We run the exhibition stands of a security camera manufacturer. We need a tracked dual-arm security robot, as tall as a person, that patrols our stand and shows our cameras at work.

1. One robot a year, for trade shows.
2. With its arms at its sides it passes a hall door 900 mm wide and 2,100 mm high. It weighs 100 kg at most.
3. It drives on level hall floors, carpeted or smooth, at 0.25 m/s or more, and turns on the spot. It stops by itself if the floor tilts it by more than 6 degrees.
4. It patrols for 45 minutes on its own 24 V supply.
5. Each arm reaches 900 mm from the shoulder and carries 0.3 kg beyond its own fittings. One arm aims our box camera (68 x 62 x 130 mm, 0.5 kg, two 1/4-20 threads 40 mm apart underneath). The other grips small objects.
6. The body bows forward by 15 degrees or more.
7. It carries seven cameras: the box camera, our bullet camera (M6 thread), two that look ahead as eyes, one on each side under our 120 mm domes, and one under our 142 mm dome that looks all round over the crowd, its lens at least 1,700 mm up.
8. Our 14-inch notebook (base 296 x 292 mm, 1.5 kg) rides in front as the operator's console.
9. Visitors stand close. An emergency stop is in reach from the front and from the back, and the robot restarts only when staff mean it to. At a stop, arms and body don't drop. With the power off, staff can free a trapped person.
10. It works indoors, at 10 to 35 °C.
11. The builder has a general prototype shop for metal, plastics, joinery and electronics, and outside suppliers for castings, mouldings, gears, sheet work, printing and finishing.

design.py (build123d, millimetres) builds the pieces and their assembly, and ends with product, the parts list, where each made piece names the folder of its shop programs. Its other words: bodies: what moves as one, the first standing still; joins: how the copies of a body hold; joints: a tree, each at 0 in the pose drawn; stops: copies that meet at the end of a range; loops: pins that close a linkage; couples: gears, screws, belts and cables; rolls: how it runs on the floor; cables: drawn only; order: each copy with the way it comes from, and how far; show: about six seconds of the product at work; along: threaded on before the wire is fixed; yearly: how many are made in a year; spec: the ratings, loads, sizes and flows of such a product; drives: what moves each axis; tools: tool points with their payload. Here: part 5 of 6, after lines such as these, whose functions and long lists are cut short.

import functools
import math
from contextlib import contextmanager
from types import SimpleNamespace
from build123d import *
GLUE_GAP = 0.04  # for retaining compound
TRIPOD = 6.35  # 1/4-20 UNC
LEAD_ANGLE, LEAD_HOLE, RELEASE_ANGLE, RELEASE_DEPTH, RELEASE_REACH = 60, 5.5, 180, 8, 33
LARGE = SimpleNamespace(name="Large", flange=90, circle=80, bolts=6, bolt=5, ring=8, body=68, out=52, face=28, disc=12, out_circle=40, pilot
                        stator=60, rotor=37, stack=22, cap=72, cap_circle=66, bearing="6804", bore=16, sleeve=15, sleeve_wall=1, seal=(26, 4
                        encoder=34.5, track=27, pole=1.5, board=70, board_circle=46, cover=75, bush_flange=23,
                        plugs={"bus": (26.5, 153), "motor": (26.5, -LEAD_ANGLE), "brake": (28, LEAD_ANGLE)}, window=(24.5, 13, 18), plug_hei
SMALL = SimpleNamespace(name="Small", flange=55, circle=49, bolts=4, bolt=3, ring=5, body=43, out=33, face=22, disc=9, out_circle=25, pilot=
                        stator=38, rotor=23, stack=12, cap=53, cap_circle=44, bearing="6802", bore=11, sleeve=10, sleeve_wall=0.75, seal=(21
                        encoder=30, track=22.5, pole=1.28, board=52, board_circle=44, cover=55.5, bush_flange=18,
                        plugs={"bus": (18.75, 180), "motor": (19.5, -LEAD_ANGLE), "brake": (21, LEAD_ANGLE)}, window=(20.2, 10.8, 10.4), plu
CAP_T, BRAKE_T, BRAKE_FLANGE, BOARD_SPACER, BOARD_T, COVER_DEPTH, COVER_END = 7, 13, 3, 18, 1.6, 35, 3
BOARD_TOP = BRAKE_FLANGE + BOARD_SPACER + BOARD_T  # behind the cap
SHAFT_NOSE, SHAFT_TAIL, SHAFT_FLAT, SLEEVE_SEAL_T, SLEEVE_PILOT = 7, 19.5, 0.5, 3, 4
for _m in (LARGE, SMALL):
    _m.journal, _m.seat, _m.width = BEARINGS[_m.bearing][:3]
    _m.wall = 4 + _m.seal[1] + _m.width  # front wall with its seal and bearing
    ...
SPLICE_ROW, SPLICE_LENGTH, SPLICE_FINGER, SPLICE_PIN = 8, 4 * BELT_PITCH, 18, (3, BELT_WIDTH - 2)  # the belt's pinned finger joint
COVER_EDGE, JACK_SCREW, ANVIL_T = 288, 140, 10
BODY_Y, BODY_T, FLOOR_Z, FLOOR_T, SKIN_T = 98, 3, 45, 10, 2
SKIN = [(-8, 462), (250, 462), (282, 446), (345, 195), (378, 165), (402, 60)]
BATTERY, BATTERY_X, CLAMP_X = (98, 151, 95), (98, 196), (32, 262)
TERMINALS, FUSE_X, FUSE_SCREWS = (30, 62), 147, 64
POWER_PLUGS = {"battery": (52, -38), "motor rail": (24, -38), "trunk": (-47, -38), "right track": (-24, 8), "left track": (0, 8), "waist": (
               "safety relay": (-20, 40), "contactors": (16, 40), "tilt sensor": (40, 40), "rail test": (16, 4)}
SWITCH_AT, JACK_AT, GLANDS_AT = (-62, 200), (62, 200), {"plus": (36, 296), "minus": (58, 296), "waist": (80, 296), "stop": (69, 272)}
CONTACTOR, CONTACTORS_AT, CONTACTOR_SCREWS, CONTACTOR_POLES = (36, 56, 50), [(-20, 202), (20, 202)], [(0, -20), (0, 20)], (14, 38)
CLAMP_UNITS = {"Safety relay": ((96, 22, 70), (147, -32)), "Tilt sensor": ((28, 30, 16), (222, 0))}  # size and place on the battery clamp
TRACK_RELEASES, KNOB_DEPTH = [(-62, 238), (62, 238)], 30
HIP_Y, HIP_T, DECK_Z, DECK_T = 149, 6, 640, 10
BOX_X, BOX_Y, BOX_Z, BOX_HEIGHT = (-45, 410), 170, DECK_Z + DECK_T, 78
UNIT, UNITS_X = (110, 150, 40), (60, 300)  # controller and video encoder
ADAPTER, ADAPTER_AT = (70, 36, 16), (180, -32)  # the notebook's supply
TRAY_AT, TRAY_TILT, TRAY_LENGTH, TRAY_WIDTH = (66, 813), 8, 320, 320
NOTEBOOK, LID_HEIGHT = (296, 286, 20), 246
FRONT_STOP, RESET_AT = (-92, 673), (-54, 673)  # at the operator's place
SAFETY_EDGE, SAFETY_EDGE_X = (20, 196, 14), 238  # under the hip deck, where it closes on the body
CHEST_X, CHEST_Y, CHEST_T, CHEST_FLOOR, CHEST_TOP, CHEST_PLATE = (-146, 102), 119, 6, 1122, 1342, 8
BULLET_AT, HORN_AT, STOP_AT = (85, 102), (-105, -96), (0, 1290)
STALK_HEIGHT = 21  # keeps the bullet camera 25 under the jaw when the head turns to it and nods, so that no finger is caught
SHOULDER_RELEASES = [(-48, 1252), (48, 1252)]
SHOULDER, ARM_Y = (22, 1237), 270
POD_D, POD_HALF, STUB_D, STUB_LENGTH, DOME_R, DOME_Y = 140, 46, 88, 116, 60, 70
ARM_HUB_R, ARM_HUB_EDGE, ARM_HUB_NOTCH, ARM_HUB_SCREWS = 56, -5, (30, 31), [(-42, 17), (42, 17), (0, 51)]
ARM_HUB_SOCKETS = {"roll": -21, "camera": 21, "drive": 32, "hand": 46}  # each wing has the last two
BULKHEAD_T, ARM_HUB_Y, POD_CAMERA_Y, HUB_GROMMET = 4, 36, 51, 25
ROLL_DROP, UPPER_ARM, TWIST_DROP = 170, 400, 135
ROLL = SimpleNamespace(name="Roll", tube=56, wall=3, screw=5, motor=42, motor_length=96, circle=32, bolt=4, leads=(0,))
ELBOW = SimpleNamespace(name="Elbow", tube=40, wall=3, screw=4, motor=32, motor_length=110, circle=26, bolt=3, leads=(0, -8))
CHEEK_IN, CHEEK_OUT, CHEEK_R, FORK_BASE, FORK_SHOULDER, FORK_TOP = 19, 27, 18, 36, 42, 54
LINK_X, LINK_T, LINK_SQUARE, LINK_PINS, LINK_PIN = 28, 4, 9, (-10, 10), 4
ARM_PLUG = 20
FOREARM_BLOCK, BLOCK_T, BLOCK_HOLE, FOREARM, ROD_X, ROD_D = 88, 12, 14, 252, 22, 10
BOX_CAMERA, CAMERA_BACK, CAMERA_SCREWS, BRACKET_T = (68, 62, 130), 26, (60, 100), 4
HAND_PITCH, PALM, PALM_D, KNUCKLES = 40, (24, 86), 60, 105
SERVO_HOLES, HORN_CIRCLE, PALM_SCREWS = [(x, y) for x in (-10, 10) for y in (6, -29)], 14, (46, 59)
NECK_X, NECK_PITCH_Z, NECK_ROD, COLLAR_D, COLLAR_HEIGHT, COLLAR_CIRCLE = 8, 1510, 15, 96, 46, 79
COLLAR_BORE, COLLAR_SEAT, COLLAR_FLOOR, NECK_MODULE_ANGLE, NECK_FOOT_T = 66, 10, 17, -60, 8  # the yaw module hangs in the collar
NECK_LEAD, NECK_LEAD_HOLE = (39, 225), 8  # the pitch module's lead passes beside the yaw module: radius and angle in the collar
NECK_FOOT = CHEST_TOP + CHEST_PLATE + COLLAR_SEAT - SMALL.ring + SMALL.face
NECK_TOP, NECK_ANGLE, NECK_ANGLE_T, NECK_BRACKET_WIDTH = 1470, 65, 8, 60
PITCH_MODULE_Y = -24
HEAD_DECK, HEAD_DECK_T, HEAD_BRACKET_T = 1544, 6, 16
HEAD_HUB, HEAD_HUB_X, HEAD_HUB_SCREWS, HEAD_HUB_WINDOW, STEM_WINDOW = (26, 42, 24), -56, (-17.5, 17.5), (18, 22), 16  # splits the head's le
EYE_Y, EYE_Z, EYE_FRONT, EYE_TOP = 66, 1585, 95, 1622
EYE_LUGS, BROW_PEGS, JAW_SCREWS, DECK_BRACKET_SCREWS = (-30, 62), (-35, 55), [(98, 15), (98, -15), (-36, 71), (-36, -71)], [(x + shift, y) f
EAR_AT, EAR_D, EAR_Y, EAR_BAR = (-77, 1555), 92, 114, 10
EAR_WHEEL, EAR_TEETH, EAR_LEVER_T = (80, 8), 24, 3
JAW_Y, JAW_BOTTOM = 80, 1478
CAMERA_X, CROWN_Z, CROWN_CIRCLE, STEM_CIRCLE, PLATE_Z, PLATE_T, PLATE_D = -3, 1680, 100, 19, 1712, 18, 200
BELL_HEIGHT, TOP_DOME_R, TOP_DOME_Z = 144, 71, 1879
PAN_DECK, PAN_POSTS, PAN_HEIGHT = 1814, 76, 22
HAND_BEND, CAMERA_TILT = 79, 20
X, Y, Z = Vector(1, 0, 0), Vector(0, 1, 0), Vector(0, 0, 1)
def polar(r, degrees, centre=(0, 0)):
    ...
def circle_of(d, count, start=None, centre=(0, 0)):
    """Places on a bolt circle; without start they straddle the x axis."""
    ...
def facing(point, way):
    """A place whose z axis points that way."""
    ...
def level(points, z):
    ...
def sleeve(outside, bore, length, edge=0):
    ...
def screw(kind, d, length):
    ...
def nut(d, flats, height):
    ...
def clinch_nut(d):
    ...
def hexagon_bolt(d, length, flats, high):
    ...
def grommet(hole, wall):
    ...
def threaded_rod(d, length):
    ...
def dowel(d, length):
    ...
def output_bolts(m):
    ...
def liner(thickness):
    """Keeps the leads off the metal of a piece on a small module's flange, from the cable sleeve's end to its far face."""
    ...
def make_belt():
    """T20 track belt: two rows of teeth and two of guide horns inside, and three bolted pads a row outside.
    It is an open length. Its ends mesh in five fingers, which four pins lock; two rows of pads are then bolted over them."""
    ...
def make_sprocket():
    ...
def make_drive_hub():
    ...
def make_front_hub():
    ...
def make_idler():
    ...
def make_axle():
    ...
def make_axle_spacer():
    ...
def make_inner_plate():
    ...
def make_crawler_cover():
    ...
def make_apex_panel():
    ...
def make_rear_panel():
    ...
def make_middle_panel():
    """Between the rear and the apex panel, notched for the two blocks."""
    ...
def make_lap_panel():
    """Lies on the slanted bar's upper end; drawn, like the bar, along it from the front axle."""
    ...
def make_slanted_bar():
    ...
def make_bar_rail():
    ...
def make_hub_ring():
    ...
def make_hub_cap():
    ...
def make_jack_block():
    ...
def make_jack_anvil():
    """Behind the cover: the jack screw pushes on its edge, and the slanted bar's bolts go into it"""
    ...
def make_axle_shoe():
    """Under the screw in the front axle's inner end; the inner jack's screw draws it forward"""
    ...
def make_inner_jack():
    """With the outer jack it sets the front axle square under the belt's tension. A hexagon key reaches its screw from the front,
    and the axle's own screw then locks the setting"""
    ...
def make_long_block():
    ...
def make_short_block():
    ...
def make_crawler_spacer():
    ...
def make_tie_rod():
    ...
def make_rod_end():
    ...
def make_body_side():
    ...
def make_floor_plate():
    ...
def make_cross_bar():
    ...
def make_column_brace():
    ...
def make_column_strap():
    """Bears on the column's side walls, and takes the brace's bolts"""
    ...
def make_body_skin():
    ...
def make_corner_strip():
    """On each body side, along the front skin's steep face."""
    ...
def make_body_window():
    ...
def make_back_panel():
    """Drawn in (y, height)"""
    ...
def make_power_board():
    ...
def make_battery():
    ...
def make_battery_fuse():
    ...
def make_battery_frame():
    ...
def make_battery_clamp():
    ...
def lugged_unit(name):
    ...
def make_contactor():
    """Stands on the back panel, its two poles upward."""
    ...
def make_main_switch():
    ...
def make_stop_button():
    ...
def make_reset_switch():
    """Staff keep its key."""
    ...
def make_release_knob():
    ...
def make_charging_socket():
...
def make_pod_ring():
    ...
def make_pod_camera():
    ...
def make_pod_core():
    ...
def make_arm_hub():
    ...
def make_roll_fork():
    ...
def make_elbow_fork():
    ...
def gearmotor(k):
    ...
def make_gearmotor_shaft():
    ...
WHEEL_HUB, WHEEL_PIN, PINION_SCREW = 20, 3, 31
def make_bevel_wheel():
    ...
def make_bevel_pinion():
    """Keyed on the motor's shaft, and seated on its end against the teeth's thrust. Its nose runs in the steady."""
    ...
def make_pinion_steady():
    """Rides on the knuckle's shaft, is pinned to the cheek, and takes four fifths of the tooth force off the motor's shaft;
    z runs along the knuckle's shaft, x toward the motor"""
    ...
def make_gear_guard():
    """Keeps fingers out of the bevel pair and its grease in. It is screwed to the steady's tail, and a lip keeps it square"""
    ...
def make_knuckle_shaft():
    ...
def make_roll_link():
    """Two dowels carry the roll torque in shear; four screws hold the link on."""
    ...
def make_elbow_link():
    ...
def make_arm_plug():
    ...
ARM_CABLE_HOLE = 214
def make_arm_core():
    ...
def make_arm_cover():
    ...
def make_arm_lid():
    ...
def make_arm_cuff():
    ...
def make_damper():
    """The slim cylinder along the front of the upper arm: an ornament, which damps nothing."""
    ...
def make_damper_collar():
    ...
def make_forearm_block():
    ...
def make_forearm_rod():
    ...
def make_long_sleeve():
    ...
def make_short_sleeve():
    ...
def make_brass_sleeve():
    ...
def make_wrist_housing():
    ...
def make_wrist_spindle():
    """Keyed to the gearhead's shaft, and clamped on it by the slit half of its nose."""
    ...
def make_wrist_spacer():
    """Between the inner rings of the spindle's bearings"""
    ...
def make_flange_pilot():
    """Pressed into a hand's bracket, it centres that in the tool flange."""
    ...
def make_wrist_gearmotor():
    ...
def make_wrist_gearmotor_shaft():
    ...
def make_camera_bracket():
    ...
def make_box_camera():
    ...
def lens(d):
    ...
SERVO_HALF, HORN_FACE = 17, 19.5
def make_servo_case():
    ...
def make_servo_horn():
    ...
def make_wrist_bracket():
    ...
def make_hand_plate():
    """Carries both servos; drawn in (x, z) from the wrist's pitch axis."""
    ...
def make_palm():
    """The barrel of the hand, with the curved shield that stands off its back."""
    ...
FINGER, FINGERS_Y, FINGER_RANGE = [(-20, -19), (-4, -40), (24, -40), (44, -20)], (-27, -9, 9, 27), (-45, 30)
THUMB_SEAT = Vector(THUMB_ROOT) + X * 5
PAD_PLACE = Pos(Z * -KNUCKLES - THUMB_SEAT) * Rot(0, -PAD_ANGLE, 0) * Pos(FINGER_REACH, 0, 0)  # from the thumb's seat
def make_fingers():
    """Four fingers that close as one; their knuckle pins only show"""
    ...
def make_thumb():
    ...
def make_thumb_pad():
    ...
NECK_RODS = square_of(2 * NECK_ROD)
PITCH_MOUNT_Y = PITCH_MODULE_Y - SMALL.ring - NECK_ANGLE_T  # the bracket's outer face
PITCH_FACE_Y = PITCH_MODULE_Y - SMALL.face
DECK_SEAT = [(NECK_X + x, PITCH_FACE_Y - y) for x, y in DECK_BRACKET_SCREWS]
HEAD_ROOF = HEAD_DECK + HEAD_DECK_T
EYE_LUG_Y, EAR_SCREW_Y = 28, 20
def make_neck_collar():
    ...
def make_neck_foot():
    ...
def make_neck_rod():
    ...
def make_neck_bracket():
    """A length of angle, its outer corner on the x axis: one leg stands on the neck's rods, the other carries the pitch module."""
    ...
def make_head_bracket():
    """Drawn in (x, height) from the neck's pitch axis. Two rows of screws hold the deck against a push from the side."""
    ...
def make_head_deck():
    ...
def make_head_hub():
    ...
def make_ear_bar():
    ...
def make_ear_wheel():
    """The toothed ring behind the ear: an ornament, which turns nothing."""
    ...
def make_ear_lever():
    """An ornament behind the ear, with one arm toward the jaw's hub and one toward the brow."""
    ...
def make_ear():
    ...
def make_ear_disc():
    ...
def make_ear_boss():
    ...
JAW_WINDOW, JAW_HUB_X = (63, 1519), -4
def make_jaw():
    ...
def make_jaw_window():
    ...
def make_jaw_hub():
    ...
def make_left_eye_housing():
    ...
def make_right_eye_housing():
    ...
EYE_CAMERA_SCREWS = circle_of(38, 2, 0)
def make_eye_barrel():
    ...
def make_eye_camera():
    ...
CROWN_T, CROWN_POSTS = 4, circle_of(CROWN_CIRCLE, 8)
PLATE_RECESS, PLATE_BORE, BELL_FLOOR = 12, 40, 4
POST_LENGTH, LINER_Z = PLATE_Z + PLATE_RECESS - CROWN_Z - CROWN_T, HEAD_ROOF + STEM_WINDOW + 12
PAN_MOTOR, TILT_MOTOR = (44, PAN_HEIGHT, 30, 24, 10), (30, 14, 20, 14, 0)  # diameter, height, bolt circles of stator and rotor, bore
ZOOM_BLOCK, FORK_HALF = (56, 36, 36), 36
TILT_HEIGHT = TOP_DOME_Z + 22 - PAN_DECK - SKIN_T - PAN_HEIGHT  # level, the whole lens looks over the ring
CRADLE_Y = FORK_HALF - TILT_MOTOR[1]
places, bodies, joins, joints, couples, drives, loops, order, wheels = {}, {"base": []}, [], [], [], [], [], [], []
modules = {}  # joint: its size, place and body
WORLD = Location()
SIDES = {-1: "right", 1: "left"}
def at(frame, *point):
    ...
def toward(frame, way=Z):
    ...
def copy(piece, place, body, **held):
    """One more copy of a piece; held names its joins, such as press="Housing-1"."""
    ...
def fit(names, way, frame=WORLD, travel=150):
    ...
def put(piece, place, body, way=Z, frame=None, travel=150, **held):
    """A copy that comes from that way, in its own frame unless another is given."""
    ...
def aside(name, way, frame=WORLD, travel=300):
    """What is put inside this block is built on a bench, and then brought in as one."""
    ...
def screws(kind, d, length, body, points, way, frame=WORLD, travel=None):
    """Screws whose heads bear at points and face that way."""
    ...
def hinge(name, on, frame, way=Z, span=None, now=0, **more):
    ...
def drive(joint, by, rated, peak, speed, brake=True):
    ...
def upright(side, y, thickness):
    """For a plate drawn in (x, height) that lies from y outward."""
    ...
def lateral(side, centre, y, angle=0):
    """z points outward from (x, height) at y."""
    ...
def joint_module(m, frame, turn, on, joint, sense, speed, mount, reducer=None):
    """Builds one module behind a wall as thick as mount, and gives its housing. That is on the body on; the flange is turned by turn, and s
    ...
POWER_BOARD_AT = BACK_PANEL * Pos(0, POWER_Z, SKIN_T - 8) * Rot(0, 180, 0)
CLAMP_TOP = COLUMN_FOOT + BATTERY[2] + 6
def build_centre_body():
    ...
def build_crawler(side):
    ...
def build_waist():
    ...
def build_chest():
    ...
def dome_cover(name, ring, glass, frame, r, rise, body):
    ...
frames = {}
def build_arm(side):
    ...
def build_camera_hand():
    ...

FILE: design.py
def build_left_hand():
    wrist, on = frames[1].wrist, "left wrist pitch"
    axis = frames[1].flange * Pos(0, 0, -HAND_PITCH)
    hand = frames[1].hand = axis * Rot(0, -HAND_BEND, 0)
    knuckles = hand * Pos(0, 0, -KNUCKLES)
    horn_screws = lambda y: [(x, y, z) for x, z in circle_of(HORN_CIRCLE, 4)]
    with aside("left hand", -Y, hand):
        put("Hand plate", hand * Pos(0, -SERVO_HALF, 0) * Rot(90, 0, 0), on)
        for joint, case, horn, body in ((on, hand * POD_AXIS * Rot(0, 0, 180), axis * POD_AXIS, wrist), ("left fingers", knuckles * POD_AXIS, knuckles * POD_AXIS, "left fingers")):
            drive(joint, fit([copy("Servo case", case, on), copy("Servo horn", horn, body)], Z, case), 1, 3, 90, False)
            screws("Button", 2.5, 8, on, level(SERVO_HOLES, -SERVO_HALF - 3), -Z, case)
        palm = put("Palm", hand, on, -Z)
        screws("Cap", 3, 8, on, [(0, -SERVO_HALF - 8, -z) for z in PALM_SCREWS], -Y, hand)
        thumb = put("Thumb", hand * Pos(THUMB_SEAT), on, X, travel=10, glue=palm)
        put("Thumb pad", hand * Pos(THUMB_SEAT) * PAD_PLACE, on, -Z, travel=10, glue=thumb)
        with aside("left fingers", Y, hand):
            fingers = put("Fingers", knuckles, "left fingers")
            fit([copy("Finger pin", knuckles * facing((x, -35, z), Y), "left fingers", glue=fingers) for x, z in FINGER[1:-1]], Y, hand)
        screws("Button", 2.5, 10, "left fingers", horn_screws(HORN_FACE + 5), Y, knuckles)
    screws("Button", 2.5, 8, wrist, horn_screws(HORN_FACE + BRACKET_T), Y, axis)
    hinge(on, wrist, axis, -Y, (0, 85), HAND_BEND)
    hinge("left fingers", on, knuckles, -Y, FINGER_RANGE)  # from wide open until the two middle fingers press into the thumb's pad


PITCH_MODULE = Plane((NECK_X, PITCH_MODULE_Y, NECK_PITCH_Z), x_dir=Z, z_dir=-Y).location
PAN_AXIS = Pos(CAMERA_X, 0, PAN_DECK + SKIN_T)
TILT_AXIS = PAN_AXIS * Pos(0, 0, PAN_HEIGHT + TILT_HEIGHT)


def build_head():
    neck, on, foot = "neck yaw", "neck pitch", Pos(NECK_X, 0, NECK_FOOT)
    with aside("neck", Z):
        put("Foot liner", foot * Pos(0, 0, SLEEVE_PILOT), neck, glue=put("Neck foot", foot * Rot(0, 0, 45), neck))
        fit([copy("Neck rod", foot * Pos(*p, NECK_FOOT_T), neck) for p in NECK_RODS], Z)
        screws("Flat", 4, 16, neck, NECK_RODS, -Z, foot)
    screws("Cap", 3, 14, neck, level(output_bolts(SMALL), NECK_FOOT_T), Z, foot * Rot(0, 0, 45))
    put("Neck bracket", Pos(NECK_X, PITCH_MOUNT_Y, NECK_TOP), neck)
    screws("Flat", 4, 16, neck, level(NECK_RODS, NECK_ANGLE_T), Z, Pos(NECK_X, 0, NECK_TOP))
    joint_module(SMALL, PITCH_MODULE, 0, neck, on, -1, 20, NECK_ANGLE_T)
    hinge(on, neck, PITCH_MODULE, -Z, (-15, 15))
    stem = [(CAMERA_X + x, y) for x, y in circle_of(STEM_CIRCLE, 3, 0)]
    with aside("head frame", -Y):
        put("Head deck", Pos(0, 0, HEAD_DECK), on)
        tube = put("Camera stem", Pos(CAMERA_X, 0, HEAD_ROOF), on)
        screws("Flat", 3, 12, on, level(stem, HEAD_DECK), -Z)
        put("Head hub", Pos(HEAD_HUB_X, 0, HEAD_ROOF), on)
        screws("Button", 3, 10, on, [(HEAD_HUB_X, y, HEAD_DECK) for y in HEAD_HUB_SCREWS], -Z)
        bracket = put("Head bracket", upright(-1, -PITCH_FACE_Y, HEAD_BRACKET_T) * Pos(NECK_X, NECK_PITCH_Z), on, -Y)
        put("Bracket liner", PITCH_MODULE * Pos(0, 0, SMALL.face + SLEEVE_PILOT), on, travel=20, glue=bracket)
        screws("Flat", 4, 16, on, level(DECK_SEAT, HEAD_ROOF), Z)
        bar = put("Ear bar", upright(1, 0, 0) * Pos(EAR_AT), on, Y)
        screws("Button", 4, 14, on, [(EAR_AT[0], way * EAR_SCREW_Y, HEAD_DECK) for way in SIDES], -Z)
    screws("Cap", 3, 20, on, level(output_bolts(SMALL), SMALL.face + HEAD_BRACKET_T - 3), Z, PITCH_MODULE)
    with aside("jaw", X, travel=200):
        jaw = put("Jaw", WORLD, on)
        for side in SIDES:
            put("Jaw window", Plane.YZ.offset(111).location * Pos(side * JAW_WINDOW[0], JAW_WINDOW[1]), on, glue=jaw)
            hub = lateral(side, (JAW_HUB_X, NECK_PITCH_Z), JAW_Y)
            put("Jaw hub", hub, on)
            screws("Tapping", 4.2, 19, on, [(0, 0, 10)], Z, hub)
    screws("Tapping", 2.9, 16, on, level(JAW_SCREWS, HEAD_ROOF), Z)
    for side, name in SIDES.items():
        eye = Plane((EYE_FRONT, side * EYE_Y, EYE_Z), x_dir=Y, z_dir=X).location
        housing = put(f"{name.capitalize()} eye housing", WORLD, on)
        screws("Cap", 3, 8, on, [(x, side * EYE_LUG_Y, HEAD_ROOF + 4) for x in EYE_LUGS], Z)
        with aside(name + " eye", X, travel=100):
            barrel = put("Eye barrel", eye, on, glue=housing)
            put("Eye camera", eye * Pos(0, 0, -6), on, -Z)
            screws("Cap", 2.5, 8, on, level(EYE_CAMERA_SCREWS, -8), -Z, eye)
            put("Lens", eye * Pos(0, 0, 49), on, glue=barrel)
        put(f"{name.capitalize()} brow", WORLD, on, glue=housing)
        ear = lateral(side, EAR_AT, EAR_Y)
        lever = put("Ear lever", upright(side, EAR_Y - EAR_WHEEL[1] - EAR_LEVER_T, EAR_LEVER_T) * Pos(EAR_AT), on, Y * side, WORLD)
        joins.append([lever, put("Ear wheel", ear * Pos(0, 0, -EAR_WHEEL[1]), on, glue=bar), "glue"])
        for piece, z in (("Ear", 0), ("Ear disc", 17), ("Ear boss", 20)):
            put(piece, ear * Pos(0, 0, z), on)
        screws("Button", 5, 35, on, [(0, 0, 26)], Z, ear)
    top = Pos(CAMERA_X, 0, 0)
    with aside("crown", Z):
        put("Crown", top * Pos(0, 0, CROWN_Z), on)
        fit([copy("Crown post", top * Pos(*p, CROWN_Z + CROWN_T), on) for p in CROWN_POSTS], Z)
        screws("Button", 4, 12, on, level(CROWN_POSTS, CROWN_Z), -Z, top)
    screws("Cap", 3, 12, on, level(stem, CROWN_Z + CROWN_T), Z)
    put("Stem liner", top * Pos(0, 0, LINER_Z), on, glue=tube)
    put("Camera plate", top * Pos(0, 0, PLATE_Z), on)
    screws("Flat", 4, 16, on, level(CROWN_POSTS[::2], PLATE_Z + PLATE_T), Z, top)
    put("Camera bell", top * Pos(0, 0, PLATE_Z + PLATE_T), on)
    screws("Cap", 4, 20, on, level(CROWN_POSTS[1::2], PLATE_Z + PLATE_T + BELL_FLOOR), Z, top)
    pan, tilt = "camera pan", "camera tilt"
    fork_at, motor_at, aim = PAN_AXIS * Pos(0, 0, PAN_HEIGHT), TILT_AXIS * Pos(0, FORK_HALF, 0) * Rot(90, 0, 0), TILT_AXIS * Rot(0, -CAMERA_TILT, 0)
    with aside("pan and tilt head", Z):
        put("Pan deck", top * Pos(0, 0, PAN_DECK), on)
        drive(pan, fit([copy("Pan stator", PAN_AXIS, on), copy("Pan rotor", PAN_AXIS, pan)], Z), 0.1, 0.2, 80, False)
        screws("Button", 2.5, 6, on, level(circle_of(PAN_MOTOR[2], 4), -SKIN_T), -Z, PAN_AXIS)
        put("Fork liner", fork_at, pan, travel=10, glue=put("Pan fork", fork_at, pan))
        screws("Button", 2.5, 6, pan, level(circle_of(PAN_MOTOR[3], 4), SKIN_T), Z, fork_at)
        drive(tilt, fit([copy("Tilt stator", motor_at, pan), copy("Tilt rotor", motor_at * Rot(0, 0, CAMERA_TILT), tilt)], -Y), 0.03, 0.06, 80, False)
        screws("Button", 2.5, 6, pan, level(circle_of(TILT_MOTOR[2], 4), -SKIN_T), -Z, motor_at)
        put("Tilt cradle", aim, tilt, -Y)
        screws("Button", 2.5, 6, tilt, [(x, CRADLE_Y - SKIN_T, z) for x, z in circle_of(TILT_MOTOR[3], 4)], -Y, aim)
        put("Zoom block", aim, tilt, -Y)
        screws("Button", 2.5, 6, tilt, [(way * 7, -2, ZOOM_BLOCK[2] / 2 + SKIN_T) for way in SIDES], Z, aim)
    screws("Tapping", 2.9, 9.5, on, circle_of(PAN_POSTS, 4), Z, PAN_AXIS, 120)
    hinge(pan, on, PAN_AXIS)
    hinge(tilt, pan, TILT_AXIS, -Y, (-5, 90), CAMERA_TILT)
    dome_cover("top dome", "Bell ring", "Top dome", top * Pos(0, 0, PLATE_Z + PLATE_T + BELL_HEIGHT), 79, TOP_DOME_Z - PLATE_Z - PLATE_T - BELL_HEIGHT, on)


build_centre_body()
for _side in SIDES:
    build_crawler(_side)
build_waist()
build_chest()
build_head()
for _side in SIDES:
    build_arm(_side)
build_camera_hand()
build_left_hand()


# ---------------------------------------------------------------- electrics
# Battery rail, 24 V: two 12 V 12 Ah batteries in series through a 50 A fuse and the main switch, in 6 mm2. 8 A on patrol, for about an hour.
#   The charger's socket has a 7.5 A fuse, and charges with the main switch on and a stop button down.
# Control rail, 24 V, 5 A fuse: controller (10 W), the notebook's adapter (45 W), the camera rail's converter (28 W), safety relay and tilt sensor.
#   It is also the logic supply of every drive, so that all encoders count on through a stop. Each joint has an absolute encoder on its output.
# Safe rail, 24 V, 4 A fuse: through the safety relay's two contacts. It alone feeds the modules' brakes, enables their bridges and holds in the two contactors.
#   The stop buttons at the notebook and on the back lie in series in both of the relay's channels. It closes again only at the reset key switch,
#   and only if both contactors' mirror contacts have dropped. The contactors wait until the power board has precharged the motor rail.
#   When it drops, bridges let go and brakes close, whatever the spinning motors feed back.
# Motor rail, 24 V, 40 A rated and 60 A peak: through both contactors to the power board, which fuses each branch. The controller keeps the sum under 40 A.
#   Tracks: a large driver board each (8 A peak), 10 A fuse, 1 mm2. Struts: own drivers, 2.5 A each, 7.5 A fuse, 0.75 mm2, through the controller's terminals.
#   Trunk: 40 A fuse, two cores of 6 mm2 straight to the junction box, which has a fuse for each lead that leaves it:
#   shoulder pitch (8 A peak, 10 A fuse), neck yaw and neck pitch (3.2 A peak, 4 A, six cores of 0.35 mm2), head hub (1 A) and each arm's hub (10 A, 1 mm2).
#   An arm's hub fuses each branch again: twist (3.2 A peak, 4 A, six cores of 0.35 mm2), shoulder roll (2 A, 4 A, 0.35 mm2), elbow (1.3 A, 4 A, 0.35 mm2) and through it
#   wrist roll (0.5 A, two cores of 0.35 mm2). Every live core of the 3 mm leads (four of 0.14 mm2) to hand servos (0.7 A), wrist logic and cameras has a slow 1 A fuse.
#   From the head hub: pan and tilt (0.3 A), eye and dome cameras. The gearmotors, servos and gimbal motors have their drivers inside.
# Camera rail, 12 V 3 A: from the power board's converter, 23 W for the seven cameras and the video encoder.
# Sensors on the controller: the tilt sensor stops the tracks at 5 degrees, and the safety edge under the hip deck reverses the waist.
# With no power: a knob on the back lifts each track's and each shoulder's brake, roll and elbow yield to a push, arm twist and neck should too, which is to be tested, and the struts take a hand crank.
# Video: coaxial leads to the junction box, one bundle down the spine to the encoder, and a network lead to the notebook.
# Plugs are not drawn. Leads pass the modules' sleeves and the collar's liner with bare crimp contacts, which then click into their housings
# Leads along the arms are tied at the stub and the cuff, and hang free in between; the ties are not drawn
cables = []
PALE, INK, RED = "#c9c4a0 plastic", "black rubber", "#c0281e plastic"
MAIN_CORE, HYBRID, BOWDEN, SMALL_BUS = 5.5, 7, 4, 5.2  # 6 mm2; supply, safe rail, CAN and video in one jacket; a brake's hand release; a small module's six cores


def run(body, frame, *points):
    """Points of a cable's way on one body: (x, y, z), or that and a direction."""
    return [(body, Vector(at(frame, *p[:3])), Vector(toward(frame, p[3])) if len(p) > 3 else None) for p in points]


def cable(d, finish, *runs):
    way = [p for some in runs for p in some]
    through = []
    for a, (body, point, heading), b in zip(way[:1] + way, way, way[1:] + way[-1:]):
        heading = heading or sum(((q - p).normalized() for p, q in ((a[1], point), (point, b[1])) if p != q), Vector())
        through.append([body, list(point), [round(v, 4) for v in heading.normalized()]])
    cables.append({"d": d, "finish": finish, "through": through})


def driver_plug(joint, plug, across=0):
    """The last of a lead: straight through the cover's window, for the whole height of the mated plug."""
    m, frame, on = modules[joint]
    (r, angle), top = m.plugs[plug], -m.back - BOARD_TOP
    return run(on, frame * Rot(0, 0, -angle), (r, across, top - m.plug_height, Z), (r, across, top, Z))


def power_plug(plug, across=0):
    """From within the socket; the motor rail's lug sits on a stud."""
    u, v = POWER_PLUGS[plug]
    return run("base", POWER_BOARD_AT, (u + across, v, BOARD_T + (8 if plug == "motor rail" else 0), Z), (u + across, v, 22, Z))


def backward(way):
    return [(body, point, heading and -heading) for body, point, heading in way[::-1]]


def release(joint):
    m, frame, on = modules[joint]
    return run(on, frame * Rot(0, 0, RELEASE_ANGLE), (RELEASE_REACH, 0, -m.back - RELEASE_DEPTH, X), (m.cover / 2 + 3, 0, -m.back - RELEASE_DEPTH, X))


def wire_modules():
    for joint, (m, frame, on) in modules.items():
        mouth, bend, plug, turn = m.shell / 2 + 1, 3.6 * m.core, m.plugs["motor"][0], -m.back - BOARD_TOP - m.plug_height
        side = max(m.cover / 2 + m.core, plug + 2 * bend)
        for k in (-1, 0, 1):  # the motor's three cores, 0.75 mm2 on the large and 0.35 on the small
            (y, rise), lane = polar(0.6 * m.core, 90 - 120 * k), k * m.plug_pitch
            z = 5 - m.length + rise
            cable(m.core, INK, run(on, frame * Rot(0, 0, LEAD_ANGLE), (m.stator / 2 - 8, y, 8 - m.length, Vector(1, 0, -0.7)), (mouth - 9, y, z, X), (mouth, y, z, X), (mouth + bend + rise, y, 5 - m.length - bend, -Z),
                                   (side, lane, turn, -Z), ((side + plug) / 2, lane, turn - (side - plug) / 2, -X)), driver_plug(joint, "motor", lane))
        (r, angle), low = m.plugs["brake"], -m.back - BOARD_TOP + BOARD_T + 2
        cable(1.2, RED, run(on, frame * Rot(0, 0, -angle), (m.brake / 2 - 4.5, -11, -m.back - BRAKE_T, -Z), (r - 2, -5.5, low, Vector(0.3, 1, 0)), (r, 0, low, Y)))

def wire_base():
    on, top, (rear, front), (tab, y) = "base", CLAMP_TOP, BATTERY_X, TERMINALS
    inside = SKIN[0][0]
    switch, (first, second), poles = (inside + 36, -SWITCH_AT[0], SWITCH_AT[1]), [-u for u, _ in CONTACTORS_AT], CONTACTORS_AT[0][1] + CONTACTOR[1] / 2 + 6
    near, far = [inside + SKIN_T + z for z in CONTACTOR_POLES]
    for x in (rear + tab, front - tab):
        cable(MAIN_CORE, INK, run(on, WORLD, (x, y, top, Z), (x, y - 18, top + 18, -Y), (x, 11, top + 16, -Y)))
    cable(MAIN_CORE, RED, run(on, WORLD, (rear - tab, y, top, Z), (rear - tab, y, switch[2] - 28, Z), (rear - tab - 23, y, switch[2] - 5, -X), (*switch[:2], switch[2] - 5, -X)))
    cable(MAIN_CORE, RED, run(on, WORLD, (*switch[:2], switch[2] + 5, X), (46, 58, 224, Z), (44, 56, 238, Z), (38, 38, 256, Vector(-0.3, -1, 0)), (far, first, poles, -Z)))
    cable(MAIN_CORE, RED, run(on, WORLD, (near, first, poles, Z), (near, 0, poles + 20, -Y), (near, second, poles, -Z)))
    cable(MAIN_CORE, RED, run(on, WORLD, (far, second, poles, Z), (38, 4, 286), (41, 24, 320, Z)), backward(power_plug("motor rail")))
    cable(MAIN_CORE, RED, run(on, WORLD, (far, first - 3, poles, Z), (36, 32, 284), (41, 48.4, 320, Z)), backward(power_plug("battery", -3.6)))
    cable(MAIN_CORE, INK, run(on, WORLD, (front + tab, y, top, Z), (204, 50, 196), (150, 26, 222), (76, 20, 240), (47, 36, 282), (42, 55.6, 319, Z)), backward(power_plug("battery", 3.6)))
    cable(4, INK, run(on, WORLD, (inside + 20, -JACK_AT[0], JACK_AT[1], X), (36, -72, 226, Z), (36, -68, 349, Z)), backward(power_plug("charger")))
    (length, _, high), (x, y) = CLAMP_UNITS["Safety relay"]
    cable(5, INK, run(on, WORLD, (x, y, top + high, Z), (140, -14, 290), (116, -14, 380), (60, -20, 417, -X)), backward(power_plug("safety relay")))
    for lane, across in ((first, 2), (second, -2)):  # coil and mirror contact
        cable(3.5, INK, run(on, WORLD, (inside + SKIN_T + CONTACTOR[2], lane, 200, X), (58, lane / 2, 216, Z), (54, 8 + across, 330, Z), (48, 16 + across, 392, Z)), backward(power_plug("contactors", across)))
    cable(3, INK, run(on, WORLD, (*CLAMP_UNITS["Tilt sensor"][1], top + CLAMP_UNITS["Tilt sensor"][0][2], Z), (196, 8, 310), (110, 30, 400), (50, 40, 417, -X)), backward(power_plug("tilt sensor")))
    for (side, name), (u, z) in zip(SIDES.items(), TRACK_RELEASES[::-1]):
        end = driver_plug(name + " track", "bus")
        plug = end[0][1]
        cable(6, INK, power_plug(name + " track"), run(on, WORLD, (56, side * 12 - 4, 352), (plug.X, plug.Y - side * 19, plug.Z + 19, -Z)), end)
        cable(BOWDEN, INK, release(name + " track"), run(on, WORLD, (40, -u, z, -X), (inside + KNOB_DEPTH, -u, z, -X)))
    gland = lambda name: run(on, WORLD, *[(depth, -GLANDS_AT[name][0], GLANDS_AT[name][1], -X) for depth in (inside + 28, inside - 22)])
    hole = lambda dx, dy: run("waist", WORLD, (-42 + dx, TRUNK_HOLE[1] + dy, 528), *[(TRUNK_HOLE[0] + dx, TRUNK_HOLE[1] + dy, z, Z) for z in (600, BOX_Z + 3)])
    (up, aside_y), socket = LID_HOLES[2], BOX_Z + SKIN_T + 22
    for name, finish, way, terminal in (("plus", RED, 1, SUPPLY_TERMINALS[1]), ("minus", INK, -1, SUPPLY_TERMINALS[0])):
        lane = -GLANDS_AT[name][0]
        cable(MAIN_CORE, finish, power_plug("trunk", 3.6 * way), run(on, WORLD, (43, (lane + POWER_PLUGS["trunk"][0]) / 2, 317.5, -Z)), gland(name), run(on, WORLD, (-96, lane - 4, 302), (-128, lane - 4, 352, Z)),
              run("waist", WORLD, (-100, -56 + 3 * way, 442)), hole(-4.5, 3 * way),
              run("waist", WORLD, (up - 2, aside_y + 2.9 * way, BOX_Z + BOX_HEIGHT - 6, Z), (up - 2, aside_y + 2.9 * way, 980, Z), (-28 + 3 * way, -6, 1100, Z), (-28 + 3 * way, -6, CHEST_FLOOR + 10, Z),
                  (-6, terminal / 2 - 4, CHEST_FLOOR + 29), (HUB_AT[0] - 32, terminal, CHEST_FLOOR + 28, X), (HUB_AT[0] - 22, terminal, CHEST_FLOOR + 28, X)))
    cable(HYBRID, INK, power_plug("waist"), run(on, WORLD, (45, -76, 366, -Z), (45, -80, 321, -Z)), gland("waist"), run(on, WORLD, (-76, -80, 318), (-92, -80, 390, Z)), run("waist", WORLD, (-70, -72, 470)), hole(3, 3),
          run("waist", WORLD, (2, -52, socket, X), (UNITS_X[0] - UNIT[0] / 2 + 8, -52, socket, X)))
    cable(5, INK, run(on, WORLD, (x - length / 2, y, top + 56, -X), (62, -46, 222), (42, -66, 254)), gland("stop"), run(on, WORLD, (-62, -69, 288), (-78, -68, 380, Z)), run("waist", WORLD, (-60, -66, 470)), hole(2, -4.5),
          run("waist", WORLD, (-14, -84, 686), (24, -122, 696, X), (300, -122, 690, X), (BOX_X[1] - 56, FRONT_STOP[0] - 3, FRONT_STOP[1], X), (BOX_X[1] - 40, FRONT_STOP[0] - 3, FRONT_STOP[1], X)))


def hub_plug(x, y):
    top = CHEST_FLOOR + CHEST_PLATE + 34
    return run("waist", WORLD, (HUB_AT[0] + x, y, top - 8, Z), (HUB_AT[0] + x, y, top + 6, Z))


def wire_torso():
    on, socket = "waist", BOX_Z + SKIN_T + 22
    first, second = [x - UNIT[0] / 2 + 8 for x in UNITS_X]
    (x, _), (_, y), (_, third) = LID_HOLES
    cable(HYBRID, INK, run(on, WORLD, (first, 0, socket, -X), (0, 0, socket, -X), (x, 0, socket + 22, Z), (x, 1, 1100, Z), (x, 1, CHEST_FLOOR + 6, Z), (0, 0, CHEST_FLOOR + 28, X), (HUB_AT[0] - 22, 0, CHEST_FLOOR + 28, X)))
    cable(5, INK, run(on, WORLD, (second, 52, socket, -X), (225, 52, socket, -X), (150, 70, 706), (20, 60, 702, -X), (-8, 50, 705), (x, y, 724, Z), (x, y, 980, Z), (-27, 8, 1090, Z), (-27, 8, 1146, Z), (-12, 14, 1178),
                      (14, 21, 1188, X)), backward(hub_plug(-18, 22.5)))
    cable(4, INK, run(on, WORLD, (UNITS_X[0] + UNIT[0] / 2, 0, socket, X), (second, 0, socket, X)))
    for side, name in SIDES.items():
        cable(4, INK, run(on, WORLD, (98, side * 75, socket, Y * side), (98, side * 88, socket, Y * side), (98, side * 103, socket - 15, -Z), (98, side * 103, 634, -Z), (112, side * 106, 600, -Z)),
              run(name + " strut", WORLD, (90, side * 117, 575.5)))
    cable(3, INK, run(on, WORLD, (SAFETY_EDGE_X - SAFETY_EDGE[0] / 2, 90, DECK_Z - 5, -X), (130, 102, 624, -X), (103, 103, 644, Z), (103, 103, socket - 15, Z), (103, 88, socket, -Y), (103, 75, socket, -Y)))
    adapter = BOX_Z + SKIN_T + ADAPTER[2] / 2
    cable(3, RED, run(on, WORLD, (UNITS_X[0] + UNIT[0] / 2, -26, socket, X), (ADAPTER_AT[0] - ADAPTER[0] / 2, ADAPTER_AT[1], adapter, X)))
    for k, along in enumerate((58, 74, 128)):  # supply, network and control leads of the notebook
        start, edge, hole = TRAY_AT[0] + along, -NOTEBOOK[1] / 2, (BOX_HOLES[2][0] + 4 * (k - 1), BOX_HOLES[2][1])
        end = ([(hole[0] - 8, -78, adapter + 6), (hole[0] - 16, ADAPTER_AT[1] - ADAPTER[1] / 2, adapter, Y)], [(hole[0] + 14, -76, socket + 4), (second, -52, socket, X)],
               [(hole[0] - 4, -72, socket + 8), (UNITS_X[0] + UNIT[0] / 2, -52, socket, -X)])[k]
        cable(3, PALE, run(on, TRAY, (along, edge + 0.5, 14, -Y), (along, edge - 14, 14, -Y)),
              run(on, WORLD, (start + 4, -180, 770), (start - 6, -178, 690), (start + 6, -172, 606 - 8 * k), (hole[0], -130, 580 - 8 * k, Y), (*hole, 625, Z), (*hole, BOX_Z + 4, Z), *end))
    back, (stop, high) = BOX_X[1] - 40, FRONT_STOP
    cable(3, INK, run(on, WORLD, (back, stop + 5, high, -X), (back - 10, stop + 15, high, Y), (back - 10, RESET_AT[0] - 10, high, Y), (back, *RESET_AT, X), (BOX_X[1] - 24, *RESET_AT, X)))
    cable(4, RED, run(on, WORLD, (back, stop, high + 5, -X), (320, -102, 704, -X), (30, -96, 704, -X), (-8, -68, 704), (x + 3.5, third, 724, Z), (x + 3.5, third, 980, Z), (-32, 1, 1100, Z), (-32, 1, 1160, Z), (-62, 0, 1250),
                      (CHEST_X[0] + 56, 0, STOP_AT[1], -X), (CHEST_X[0] + 38, 0, STOP_AT[1], -X)))
    for (side, name), (u, z) in zip(SIDES.items(), SHOULDER_RELEASES[::-1]):
        cable(BOWDEN, INK, release(name + " shoulder pitch"), run(on, WORLD, (-100, -u, z, -X), (CHEST_X[0] - SKIN_T + KNOB_DEPTH, -u, z, -X)))
    cable(SMALL_BUS, INK, hub_plug(-18, -7.5), run(on, WORLD, (20, -4, 1206), (4, 1, 1244)), driver_plug("neck yaw", "bus"))
    hole, swivel = BULLET_CABLE, CHEST_ROOF + STALK_HEIGHT
    cable(3, INK, hub_plug(18, 22.5), run(on, WORLD, (82, 36, 1215), (84, 70, 1290), (50, 98, 1316), (*hole, CHEST_TOP - 4, Z), (*hole, CHEST_ROOF + 2, Z), (8, hole[1], swivel + 15), (BULLET_AT[0] - 64.6, hole[1], swivel + 38.3, Vector(0.98, 0, 0.2))))


def wire_arm(side):
    f, (x, z), out = frames[side], SHOULDER, Y * side
    inlet, board, bend = CHEST_Y - LARGE.ring - LARGE.end, ARM_HUB_Y + BOARD_T, 3.2 * SMALL_BUS

    def socket(name, way=1, across=0):
        """Out of a socket on the hub's lower edge, for the length of its plug."""
        x, (y, plug) = way * (ARM_HUB_SOCKETS[name] + across), (board + 3.5, 10) if name in ("roll", "drive") else (board + 2, 4)
        return run(f.pitch, f.pod, (x, y, ARM_HUB_EDGE, -Z), (x, y, ARM_HUB_EDGE - plug, -Z))

    def down_the_stub(way, lane):
        return run(f.pitch, f.root, (way * 35, side * lane, -57, -Z), (way * 35, side * lane, -STUB_LENGTH, -Z))

    def drive_lead(way):
        """From the hub's front or back wing, across the end of the roll axis, and in through the link's window."""
        in_pod = socket("drive", way * side) + run(f.pitch, f.root, (way * 33.5, side * 20.5, -36, -out)) + down_the_stub(way, 0)
        return in_pod + run(f.pitch, f.root, (way * 46, 0, 21 - ROLL_DROP, -Z)) + run(f.roll, f.module, (way * 46, 0, 21 - TWIST_DROP, Z))

    def thin_lead(way, across, lane):
        return socket("hand", way * side, across) + run(f.pitch, f.root, (way * (43 + across), side * (20 + lane / 2), -31)) + down_the_stub(way, lane)

    end = driver_plug(f.pitch, "bus")
    cable(5, INK, hub_plug(-18, -22.5) if side < 0 else hub_plug(-18, 7.5), run("waist", WORLD, (end[0][1].X + 4 - side, end[0][1].Y - side * 15, end[0][1].Z - 15, Vector(0.1 * side - 0.3, 0, 1))), end)
    slant = Vector(polar(1, -35 if side < 0 else -80)).rotate(Axis.X, 90)  # the two trunks come up side by side
    cable(HYBRID, INK, hub_plug(18 if side < 0 else 0, side * 7.5), run("waist", WORLD, (*(Vector(x, 0, z) + slant * inlet), -slant), (x, side * inlet, z, out), (x, side * 150, z, out)),
          run(f.pitch, f.pod, (0, -60, 0, Y), (0, board - 18.5, 1, Y), (0, board + 3.5, 23, Z), (0, board + 3.5, ARM_HUB_NOTCH[1], Z)))
    motor = FORK_TOP + ROLL.motor_length - ROLL_DROP
    cable(5, INK, socket("roll"), run(f.pitch, f.pod, (ARM_HUB_SOCKETS["roll"], 42, -35, -Z), (-5, 43, -51, X), (11, 44, -35, Z), (8, 44, -22, Vector(-0.4, 0, 0.9)), (1, 27, -6, -Y), (0, 15, -5.5, -Y),
                                      (0, 0, motor - 1, -Z), (0, 0, motor - 6, -Z)))
    cable(3, INK, socket("camera"), run(f.pitch, f.pod, (ARM_HUB_SOCKETS["camera"], 40, -37, -Z), (19, 52, -49, Y), (15, 64, -36, Vector(-0.4, 0, 0.9)), (9.2, 64, -22.2)))
    motor = FORK_TOP + ELBOW.motor_length - UPPER_ARM
    cable(5, INK, drive_lead(1), run(f.roll, f.module, (LINK_X + 1, 0, -SMALL.mouth - bend, -X), (bend, 0, -SMALL.mouth - bend, -X), (0, 0, -SMALL.mouth, Z)),
          run(f.twist, f.arm, (0, 0, -TWIST_DROP - SMALL.face - ARM_PLUG, -Z), (0, 0, motor - 6, -Z)))
    cable(SMALL_BUS, PALE, drive_lead(-1), run(f.roll, f.module, (-32.5, 0, 38 - TWIST_DROP, Vector(1, 0, 0.22))), driver_plug(f.twist, "bus"))
    hole = -ARM_CABLE_HOLE
    cable(4, PALE, run(f.twist, f.arm, (0, -ELBOW.leads[1], motor - 6, Z), (0, -ELBOW.leads[1], motor + 4, Z), (-18, 3, hole, -X), (-46, 0, hole - 4), (-60, side * 6, hole - 40, -Z), (-46, side * 26, -340), (-16, side * 46, -UPPER_ARM + 8)),
          run(f.elbow, f.fore, (-16, side * 43, -26), (-24, side * 12, -46), (-6, 0, -68), (0, 0, -FOREARM_BLOCK, -Z), (0, 0, 79 - FOREARM, -Z)))
    for k, way in enumerate((1, -1)):  # supply and signal of the hand, in loops along the outside
        if side < 0:
            end = run(f.wrist, f.flange, (36, way * 30, 12), (30, way * 19, -4), (24, way * 16, 9 - CAMERA_BACK, -Z))
        else:
            end = run("left wrist pitch", f.hand, (4 * way, -50, 14), (5 * way, -34, -2, Y), (5 * way, -SERVO_HALF - 3, -2, Y))
        if side > 0 and k:  # from under the chest, in a loop as long as the shoulder's range asks
            start = run("waist", WORLD, (HUB_AT[0] + SIDE_SOCKETS[1], 24, CHEST_FLOOR + CHEST_PLATE + 18, Y), (64, 48, CHEST_FLOOR + CHEST_PLATE + 18, Y), (64, 66, CHEST_FLOOR + CHEST_PLATE, -Z),
                        (63, 86, 1078), (72, 126, 1030), (88, 182, 1018)) + run(f.pitch, f.root, (-30, -38, -STUB_LENGTH - 4), (-54, -14, -ROLL_DROP))
        else:
            start = thin_lead(-1, 4 * k - 2, 12 - 5 * k) + run(f.pitch, f.root, (-53 - 5 * k, side * (12 - 5 * k), -ROLL_DROP))
        cable(3, PALE, start,
              run(f.twist, f.arm, (-72 - 10 * k, -side * (4 + 8 * k), -80), (-84 - 10 * k, -side * 14, -190), (-52 - 12 * k, -side * 22, -300), (-26 - 10 * k, -side * (45 + 5 * k), -UPPER_ARM)),
              run(f.elbow, f.fore, (-26 - 8 * k, -side * 42, -60), (-46 - 22 * k, -side * (22 - 30 * k), -160), *([(-40 - 26 * k, way * 30, -236), (4, way * 46, -266)] if side < 0 else [(-30 - 8 * k, -40 - 6 * k, -250)])), end)
    cable(3, PALE, thin_lead(1, 0, 10), run(f.pitch, f.root, (53, side * 10, -ROLL_DROP)),
          run(f.twist, f.arm, (66, side * 26, -50), (76, side * 34, -150), (50, side * 26, -270), (30, side * 36, -350), (2, side * 56, -UPPER_ARM + 4)),
          run(f.elbow, f.fore, (-6, side * 62, -30), (8, side * 40, -104), (0, side * 32, -150), (0, side * 12, 68 - FOREARM, -out), (0, side * 7, 68 - FOREARM, -out)))


def wire_head():
    neck, on, inlet = "neck yaw", "neck pitch", NECK_FOOT - SMALL.face - SMALL.mouth
    tail, face, height = PITCH_MODULE_Y + SMALL.mouth, PITCH_FACE_Y - HEAD_BRACKET_T, HEAD_ROOF + STEM_WINDOW
    cable(SMALL_BUS, INK, hub_plug(0, -7.5), run("waist", WORLD, (30, -12, 1214), (-14, -6, 1256), (*NECK_LEAD_AT, 1310, Z), (*NECK_LEAD_AT, CHEST_ROOF + COLLAR_HEIGHT - 4, Z)),
          run(neck, WORLD, (NECK_X - 46, -12, 1436, Z), (NECK_X - 50, 12, 1457, Y), (NECK_X - 42, 52, 1446), (NECK_X, 71.5, 1475, Z)), driver_plug(on, "bus"))  # in a free loop behind the neck
    for d, way, socket, sweep in ((4, 1, (18, -22.5), [(NECK_X + 18, 0, 1406), (NECK_X + 44, 6, 1434, Z), (NECK_X + 42, 40, 1468)]),  # supply and bus; video
                                  (3.5, -1, (0, -22.5), [(NECK_X, 18, 1406), (NECK_X + 8, 44, 1436), (NECK_X + 28, 54, 1472)])):
        lanes = [polar(1.9 * way, angle, (NECK_X, NECK_PITCH_Z)) for angle in (90, 45, 0)]  # side by side in both sleeves, with a quarter twist in the upper one
        x, z = lanes[-1][0], lanes[0][1]
        cable(d, INK, hub_plug(*socket), run("waist", WORLD, (x + 54 + 3 * way, -14, 1222), (x + 30, -4, 1246 + 2.5 * way), (x, 0, inlet, Z)),
              run(neck, WORLD, (x, 0, NECK_FOOT + NECK_FOOT_T, Z), *sweep, (x + 30, 64, z - 14), (NECK_X + 13, tail + 13, z, -X), *[(u, y, v, -Y) for (u, v), y in zip(lanes, (tail, 0, PITCH_FACE_Y))]),
              run(on, WORLD, (x, face + 1, NECK_PITCH_Z, -Y), (x, face - 11, NECK_PITCH_Z + 12, Z), (NECK_X - 14, face - 11, z + 26, -X), (-34, -54, z + 22), (HEAD_HUB_X, -20, z + 18, Y),
                  (HEAD_HUB_X, -6 * way, HEAD_DECK, Z), (HEAD_HUB_X, -6 * way, HEAD_ROOF + 5, Z)))
    for side in SIDES:
        cable(3, INK, run(on, WORLD, (HEAD_HUB_X, side * (HEAD_HUB[1] / 2 - 5), height, Y * side), (HEAD_HUB_X, side * 42, height, Y * side), (-30, side * EYE_Y, height + 6, X), (EYE_FRONT - 24, side * EYE_Y, EYE_Z, X)))
    for k, angle in enumerate((0, 90, 135, 180, 270, 315)):  # the dome camera's leads, in slack loops under its plate
        x, y = polar(2.8, 60 * k + 15)
        cable(2.6, INK, run(on, Pos(CAMERA_X, 0, 0), (HEAD_HUB_X + HEAD_HUB[0] / 2 - CAMERA_X, y, height - x - 1, X), (x - 8.5, y, height - x - 1, X), (x, y, height - x + 7.5, Z), (x, y, CROWN_Z + CROWN_T, Z)),
              run(on, Pos(CAMERA_X, 0, 0) * Rot(0, 0, angle), (14, 0, CROWN_Z + 14, X), (56, 0, CROWN_Z + 7, X), (90, 0, PLATE_Z - 7, Z), (79, 0, PLATE_Z + 4, -X), (26, 0, PLATE_Z + 5, -X), (9, 0, PLATE_Z + 22, Z),
                  (4.5, 0, PAN_DECK + SKIN_T, Z)))
    top = PAN_HEIGHT
    cable(2, INK, run("camera pan", PAN_AXIS, (0, 2, top - 4, Z), (0, 2, top + 2, Z), (0, 12, top + 9, Y), (0, 26, top + 16), (0, FORK_HALF - 3, top + TILT_HEIGHT - TILT_MOTOR[0] / 2, Z)))
    cable(2, INK, run("camera pan", PAN_AXIS, (0, -2, top - 4, Z), (0, -2, top + 2, Z), (0, -16, top + 9, -Y), (0, -34, top + 30, Z)), run("camera tilt", TILT_AXIS, (0, -28, -1), (0, -20, 0, Y)))


wire_modules()
wire_base()
wire_torso()
for _side in SIDES:
    wire_arm(_side)
wire_head()
cable(3, INK, run("left wrist pitch", frames[1].hand, (0, 0, -35, -Z), (0, 0, 35 - KNUCKLES, -Z)))  # from servo to servo


def copies(piece, shape):
    return [place * shape for place in places[piece]]


if __name__ == "__main__":
    assembly = Compound(children=[
        *copies("Belt", make_belt()),  # Belt
        *copies("Belt pin", dowel(*SPLICE_PIN)),  # Belt pin
        *copies("Sprocket", make_sprocket()),  # Sprocket
        *copies("Drive hub", make_drive_hub()),  # Drive hub
        *copies("Front hub", make_front_hub()),  # Front hub
        *copies("Idler", make_idler()),  # Idler
        *copies("Axle", make_axle()),  # Axle
        *copies("Axle spacer", make_axle_spacer()),  # Axle spacer
        *copies("Inner plate", make_inner_plate()),  # Inner plate
        *copies("Crawler cover", make_crawler_cover()),  # Crawler cover
        *copies("Apex panel", make_apex_panel()),  # Apex panel
        *copies("Rear panel", make_rear_panel()),  # Rear panel
        *copies("Middle panel", make_middle_panel()),  # Middle panel
        *copies("Lap panel", make_lap_panel()),  # Lap panel
        *copies("Slanted bar", make_slanted_bar()),  # Slanted bar
        *copies("Bar rail", make_bar_rail()),  # Bar rail
        *copies("Jack block", make_jack_block()),  # Jack block
        *copies("Jack anvil", make_jack_anvil()),  # Jack anvil
        *copies("Long block", make_long_block()),  # Long block
        *copies("Short block", make_short_block()),  # Short block
        *copies("Crawler spacer", make_crawler_spacer()),  # Crawler spacer
        *copies("Tie rod", make_tie_rod()),  # Tie rod
        *copies("Rod end", make_rod_end()),  # Rod end
        *copies("Hub cap", make_hub_cap()),  # Hub cap
        *copies("Hub ring", make_hub_ring()),  # Hub ring
        *copies("Tie stud", dowel(6, 50)),  # Tie stud
        *copies("Lock nut", nut(6, 10, 7)),  # Lock nut
        *copies("Jack screw", hexagon_bolt(8, JACK_SCREW, 13, 5.3)),  # Jack screw
        *copies("Jack nut", nut(8, 13, 6.8)),  # Jack nut
        *copies("Axle shoe", make_axle_shoe()),  # Axle shoe
        *copies("Inner jack", make_inner_jack()),  # Inner jack
        *copies("Body side", make_body_side()),  # Body side
        *copies("Floor plate", make_floor_plate()),  # Floor plate
        *copies("Cross bar", make_cross_bar()),  # Cross bar
        *copies("Column brace", make_column_brace()),  # Column brace
        *copies("Column strap", make_column_strap()),  # Column strap
        *copies("Body skin", make_body_skin()),  # Body skin
        *copies("Corner strip", make_corner_strip()),  # Corner strip
        *copies("Body window", make_body_window()),  # Body window
        *copies("Back panel", make_back_panel()),  # Back panel
        *copies("Power board", make_power_board()),  # Power board
        *copies("Board standoff", sleeve(4.2, 3, 8)),  # Board standoff
        *copies("Battery", make_battery()),  # Battery
        *copies("Battery fuse", make_battery_fuse()),  # Battery fuse
        *copies("Battery frame", make_battery_frame()),  # Battery frame
        *copies("Battery clamp", make_battery_clamp()),  # Battery clamp
        *copies("Battery stud", threaded_rod(6, 120)),  # Battery stud
        *copies("Battery nut", nut(6, 10, 5.2)),  # Battery nut
        *copies("Main switch", make_main_switch()),  # Main switch
        *copies("Stop button", make_stop_button()),  # Stop button
        *copies("Reset switch", make_reset_switch()),  # Reset switch
        *copies("Release knob", make_release_knob()),  # Release knob
        *copies("Contactor", make_contactor()),  # Contactor
        *copies("Safety relay", lugged_unit("Safety relay")),  # Safety relay
        *copies("Tilt sensor", lugged_unit("Tilt sensor")),  # Tilt sensor
        *copies("Safety edge", make_safety_edge()),  # Safety edge
        *copies("Ring nut 22", nut(22, 27, 5)),  # Ring nut 22
        *copies("Charging socket", make_charging_socket()),  # Charging socket
        *copies("Cable gland", make_cable_gland()),  # Cable gland
        *copies("Ring nut 12", nut(12, 17, 4)),  # Ring nut 12
        *copies("Copper pipe", make_copper_pipe()),  # Copper pipe
        *copies("Tube plug", make_tube_plug()),  # Tube plug
        *copies("Column", make_column()),  # Column
        *copies("Column head", make_column_head()),  # Column head
        *copies("Waist shaft", make_waist_shaft()),  # Waist shaft
        *copies("Waist spacer", make_waist_spacer()),  # Waist spacer
        *copies("Middle spacer", make_middle_spacer()),  # Middle spacer
        *copies("Peg", make_peg()),  # Peg
        *copies("Peg stud", threaded_rod(8, 40)),  # Peg stud
        *copies("Hip plate", make_hip_plate()),  # Hip plate
        *copies("Hip deck", make_hip_deck()),  # Hip deck
        *copies("Strut boss", make_strut_boss()),  # Strut boss
        *copies("Shoulder screw", make_shoulder_screw()),  # Shoulder screw
        *copies("Strut barrel", make_strut_barrel()),  # Strut barrel
        *copies("Strut rod", make_strut_rod()),  # Strut rod
        *copies("Spine", make_spine()),  # Spine
        *copies("Spine shroud", make_spine_shroud()),  # Spine shroud
        *copies("Shroud plate", make_shroud_plate()),  # Shroud plate
        *copies("Waist box", make_waist_box()),  # Waist box
        *copies("Large grommet", grommet(LARGE_GROMMET, SKIN_T)),  # Large grommet
        *copies("Small grommet", grommet(SMALL_GROMMET, SKIN_T)),  # Small grommet
        *copies("Core grommet", grommet(CORE_GROMMET, ROLL.wall)),  # Core grommet
        *copies("Hub grommet", grommet(HUB_GROMMET, ROLL.wall)),  # Hub grommet
        *copies("Floor grommet", grommet(FLOOR_GROMMET, CHEST_PLATE)),  # Floor grommet
        *copies("Top grommet", grommet(TOP_GROMMET, CHEST_PLATE)),  # Top grommet
        *copies("Clinch nut M3", clinch_nut(3)),  # Clinch nut M3
        *copies("Clinch nut M4", clinch_nut(4)),  # Clinch nut M4
        *copies("Clinch nut M5", clinch_nut(5)),  # Clinch nut M5
        *copies("Box lid", make_box_lid()),  # Box lid
        *copies("Controller", make_equipment_case()),  # Controller
        *copies("Video encoder", make_equipment_case()),  # Video encoder
        *copies("Notebook adapter", make_notebook_adapter()),  # Notebook adapter
        *copies("Tray", make_tray()),  # Tray
        *copies("Notebook clip", make_notebook_clip()),  # Notebook clip
        *copies("Notebook base", make_notebook_base()),  # Notebook base
        *copies("Notebook lid", make_notebook_lid()),  # Notebook lid
        *copies("Notebook screen", make_notebook_screen()),  # Notebook screen
        *copies("Chest side", make_chest_side()),  # Chest side
        *copies("Chest floor", make_chest_floor()),  # Chest floor
        *copies("Chest apron", make_chest_apron()),  # Chest apron
        *copies("Chest top", make_chest_top()),  # Chest top
        *copies("Chest front panel", make_chest_front_panel()),  # Chest front panel
        *copies("Chest back panel", make_chest_back_panel()),  # Chest back panel
        *copies("Junction box", make_junction_box()),  # Junction box
        *copies("Breast", make_breast()),  # Breast
        *copies("Visor", make_visor()),  # Visor
        *copies("Breast inlay", make_breast_inlay()),  # Breast inlay
        *copies("Top bar", make_top_bar()),  # Top bar
        *copies("Nut plate", make_nut_plate()),  # Nut plate
        *copies("Back bow", make_back_bow()),  # Back bow
        *copies("Bow rung", make_bow_rung()),  # Bow rung
        *copies("Horn", make_horn()),  # Horn
        *copies("Camera stalk", make_camera_stalk()),  # Camera stalk
        *copies("Bullet camera", make_bullet_camera()),  # Bullet camera
        *copies("Bullet lens", lens(27.8)),  # Bullet lens
        *copies("Shoulder shaft", make_shoulder_shaft()),  # Shoulder shaft
        *copies("Shoulder cone", make_shoulder_cone()),  # Shoulder cone
        *copies("Pod", make_pod()),  # Pod
        *copies("Pod ring", make_pod_ring()),  # Pod ring
        *copies("Pod dome", dome(DOME_R, DOME_Y - POD_HALF - 3)),  # Pod dome
        *copies("Pod camera", make_pod_camera()),  # Pod camera
        *copies("Pod core", make_pod_core()),  # Pod core
        *copies("Arm hub", make_arm_hub()),  # Arm hub
        *copies("Roll fork", make_roll_fork()),  # Roll fork
        *copies("Elbow fork", make_elbow_fork()),  # Elbow fork
        *copies("Roll gearmotor", gearmotor(ROLL)),  # Roll gearmotor
        *copies("Roll gearmotor shaft", make_gearmotor_shaft()),  # Roll gearmotor shaft
        *copies("Elbow gearmotor", gearmotor(ELBOW)),  # Elbow gearmotor
        *copies("Elbow gearmotor shaft", make_gearmotor_shaft()),  # Elbow gearmotor shaft
        *copies("Bevel wheel", make_bevel_wheel()),  # Bevel wheel
        *copies("Bevel pinion", make_bevel_pinion()),  # Bevel pinion
        *copies("Wheel pin", dowel(4.06, WHEEL_HUB)),  # Wheel pin
        *copies("Pinion steady", make_pinion_steady()),  # Pinion steady
        *copies("Gear guard", make_gear_guard()),  # Gear guard
        *copies("Steady pin", dowel(3.06, 16)),  # Steady pin
        *copies("Link shim", sleeve(15, 12.1, LINK_X - CHEEK_OUT)),  # Link shim
        *copies("Pinion set screw", threaded_rod(4, 5)),  # Pinion set screw
        *copies("Knuckle shaft", make_knuckle_shaft()),  # Knuckle shaft
        *copies("Link washer", sleeve(12, 4.3, 1)),  # Link washer
        *copies("Roll link", make_roll_link()),  # Roll link
        *copies("Elbow link", make_elbow_link()),  # Elbow link
        *copies("Arm plug", make_arm_plug()),  # Arm plug
        *copies("Plug liner", liner(ARM_PLUG)),  # Plug liner
        *copies("Foot liner", liner(NECK_FOOT_T)),  # Foot liner
        *copies("Bracket liner", liner(HEAD_BRACKET_T)),  # Bracket liner
        *copies("Block liner", sleeve(BLOCK_HOLE - GLUE_GAP, 11, BLOCK_T)),  # Block liner
        *copies("Arm core", make_arm_core()),  # Arm core
        *copies("Arm cover", make_arm_cover()),  # Arm cover
        *copies("Arm lid", make_arm_lid()),  # Arm lid
        *copies("Arm cuff", make_arm_cuff()),  # Arm cuff
        *copies("Damper", make_damper()),  # Damper
        *copies("Damper collar", make_damper_collar()),  # Damper collar
        *copies("Forearm block", make_forearm_block()),  # Forearm block
        *copies("Forearm rod", make_forearm_rod()),  # Forearm rod
        *copies("Long sleeve", make_long_sleeve()),  # Long sleeve
        *copies("Short sleeve", make_short_sleeve()),  # Short sleeve
        *copies("Brass sleeve", make_brass_sleeve()),  # Brass sleeve
        *copies("Wrist housing", make_wrist_housing()),  # Wrist housing
        *copies("Wrist spindle", make_wrist_spindle()),  # Wrist spindle

        *copies("Wrist spacer", make_wrist_spacer()),  # Wrist spacer
        *copies("Set screw", threaded_rod(3, 5)),  # Set screw
        *copies("Flange pilot", make_flange_pilot()),  # Flange pilot
        *copies("Wrist gearmotor", make_wrist_gearmotor()),  # Wrist gearmotor
        *copies("Wrist gearmotor shaft", make_wrist_gearmotor_shaft()),  # Wrist gearmotor shaft
        *copies("Camera bracket", make_camera_bracket()),  # Camera bracket
        *copies("Box camera", make_box_camera()),  # Box camera
        *copies("Camera screw", screw("Button", TRIPOD, 12.7)),  # Camera screw
        *copies("Camera washer", sleeve(14, 6.8, 1.6)),  # Camera washer
        *copies("Lens", lens(35.8)),  # Lens
        *copies("Servo case", make_servo_case()),  # Servo case
        *copies("Servo horn", make_servo_horn()),  # Servo horn
        *copies("Wrist bracket", make_wrist_bracket()),  # Wrist bracket
        *copies("Hand plate", make_hand_plate()),  # Hand plate
        *copies("Palm", make_palm()),  # Palm
        *copies("Fingers", make_fingers()),  # Fingers
        *copies("Thumb", make_thumb()),  # Thumb
        *copies("Thumb pad", make_thumb_pad()),  # Thumb pad
        *copies("Finger pin", dowel(6, 70)),  # Finger pin
        *copies("Neck collar", make_neck_collar()),  # Neck collar
        *copies("Collar liner", sleeve(NECK_LEAD_HOLE - GLUE_GAP, 6, CHEST_PLATE + COLLAR_FLOOR + 2)),  # Collar liner
        *copies("Neck foot", make_neck_foot()),  # Neck foot
        *copies("Neck rod", make_neck_rod()),  # Neck rod
        *copies("Neck bracket", make_neck_bracket()),  # Neck bracket
        *copies("Head bracket", make_head_bracket()),  # Head bracket
        *copies("Head deck", make_head_deck()),  # Head deck
        *copies("Head hub", make_head_hub()),  # Head hub
        *copies("Ear bar", make_ear_bar()),  # Ear bar
        *copies("Ear wheel", make_ear_wheel()),  # Ear wheel
        *copies("Ear lever", make_ear_lever()),  # Ear lever
        *copies("Ear", make_ear()),  # Ear
        *copies("Ear disc", make_ear_disc()),  # Ear disc
        *copies("Ear boss", make_ear_boss()),  # Ear boss
        *copies("Jaw", make_jaw()),  # Jaw
        *copies("Jaw window", make_jaw_window()),  # Jaw window
        *copies("Jaw hub", make_jaw_hub()),  # Jaw hub
        *copies("Left eye housing", make_left_eye_housing()),  # Left eye housing
        *copies("Right eye housing", make_right_eye_housing()),  # Right eye housing
        *copies("Eye barrel", make_eye_barrel()),  # Eye barrel
        *copies("Eye camera", make_eye_camera()),  # Eye camera
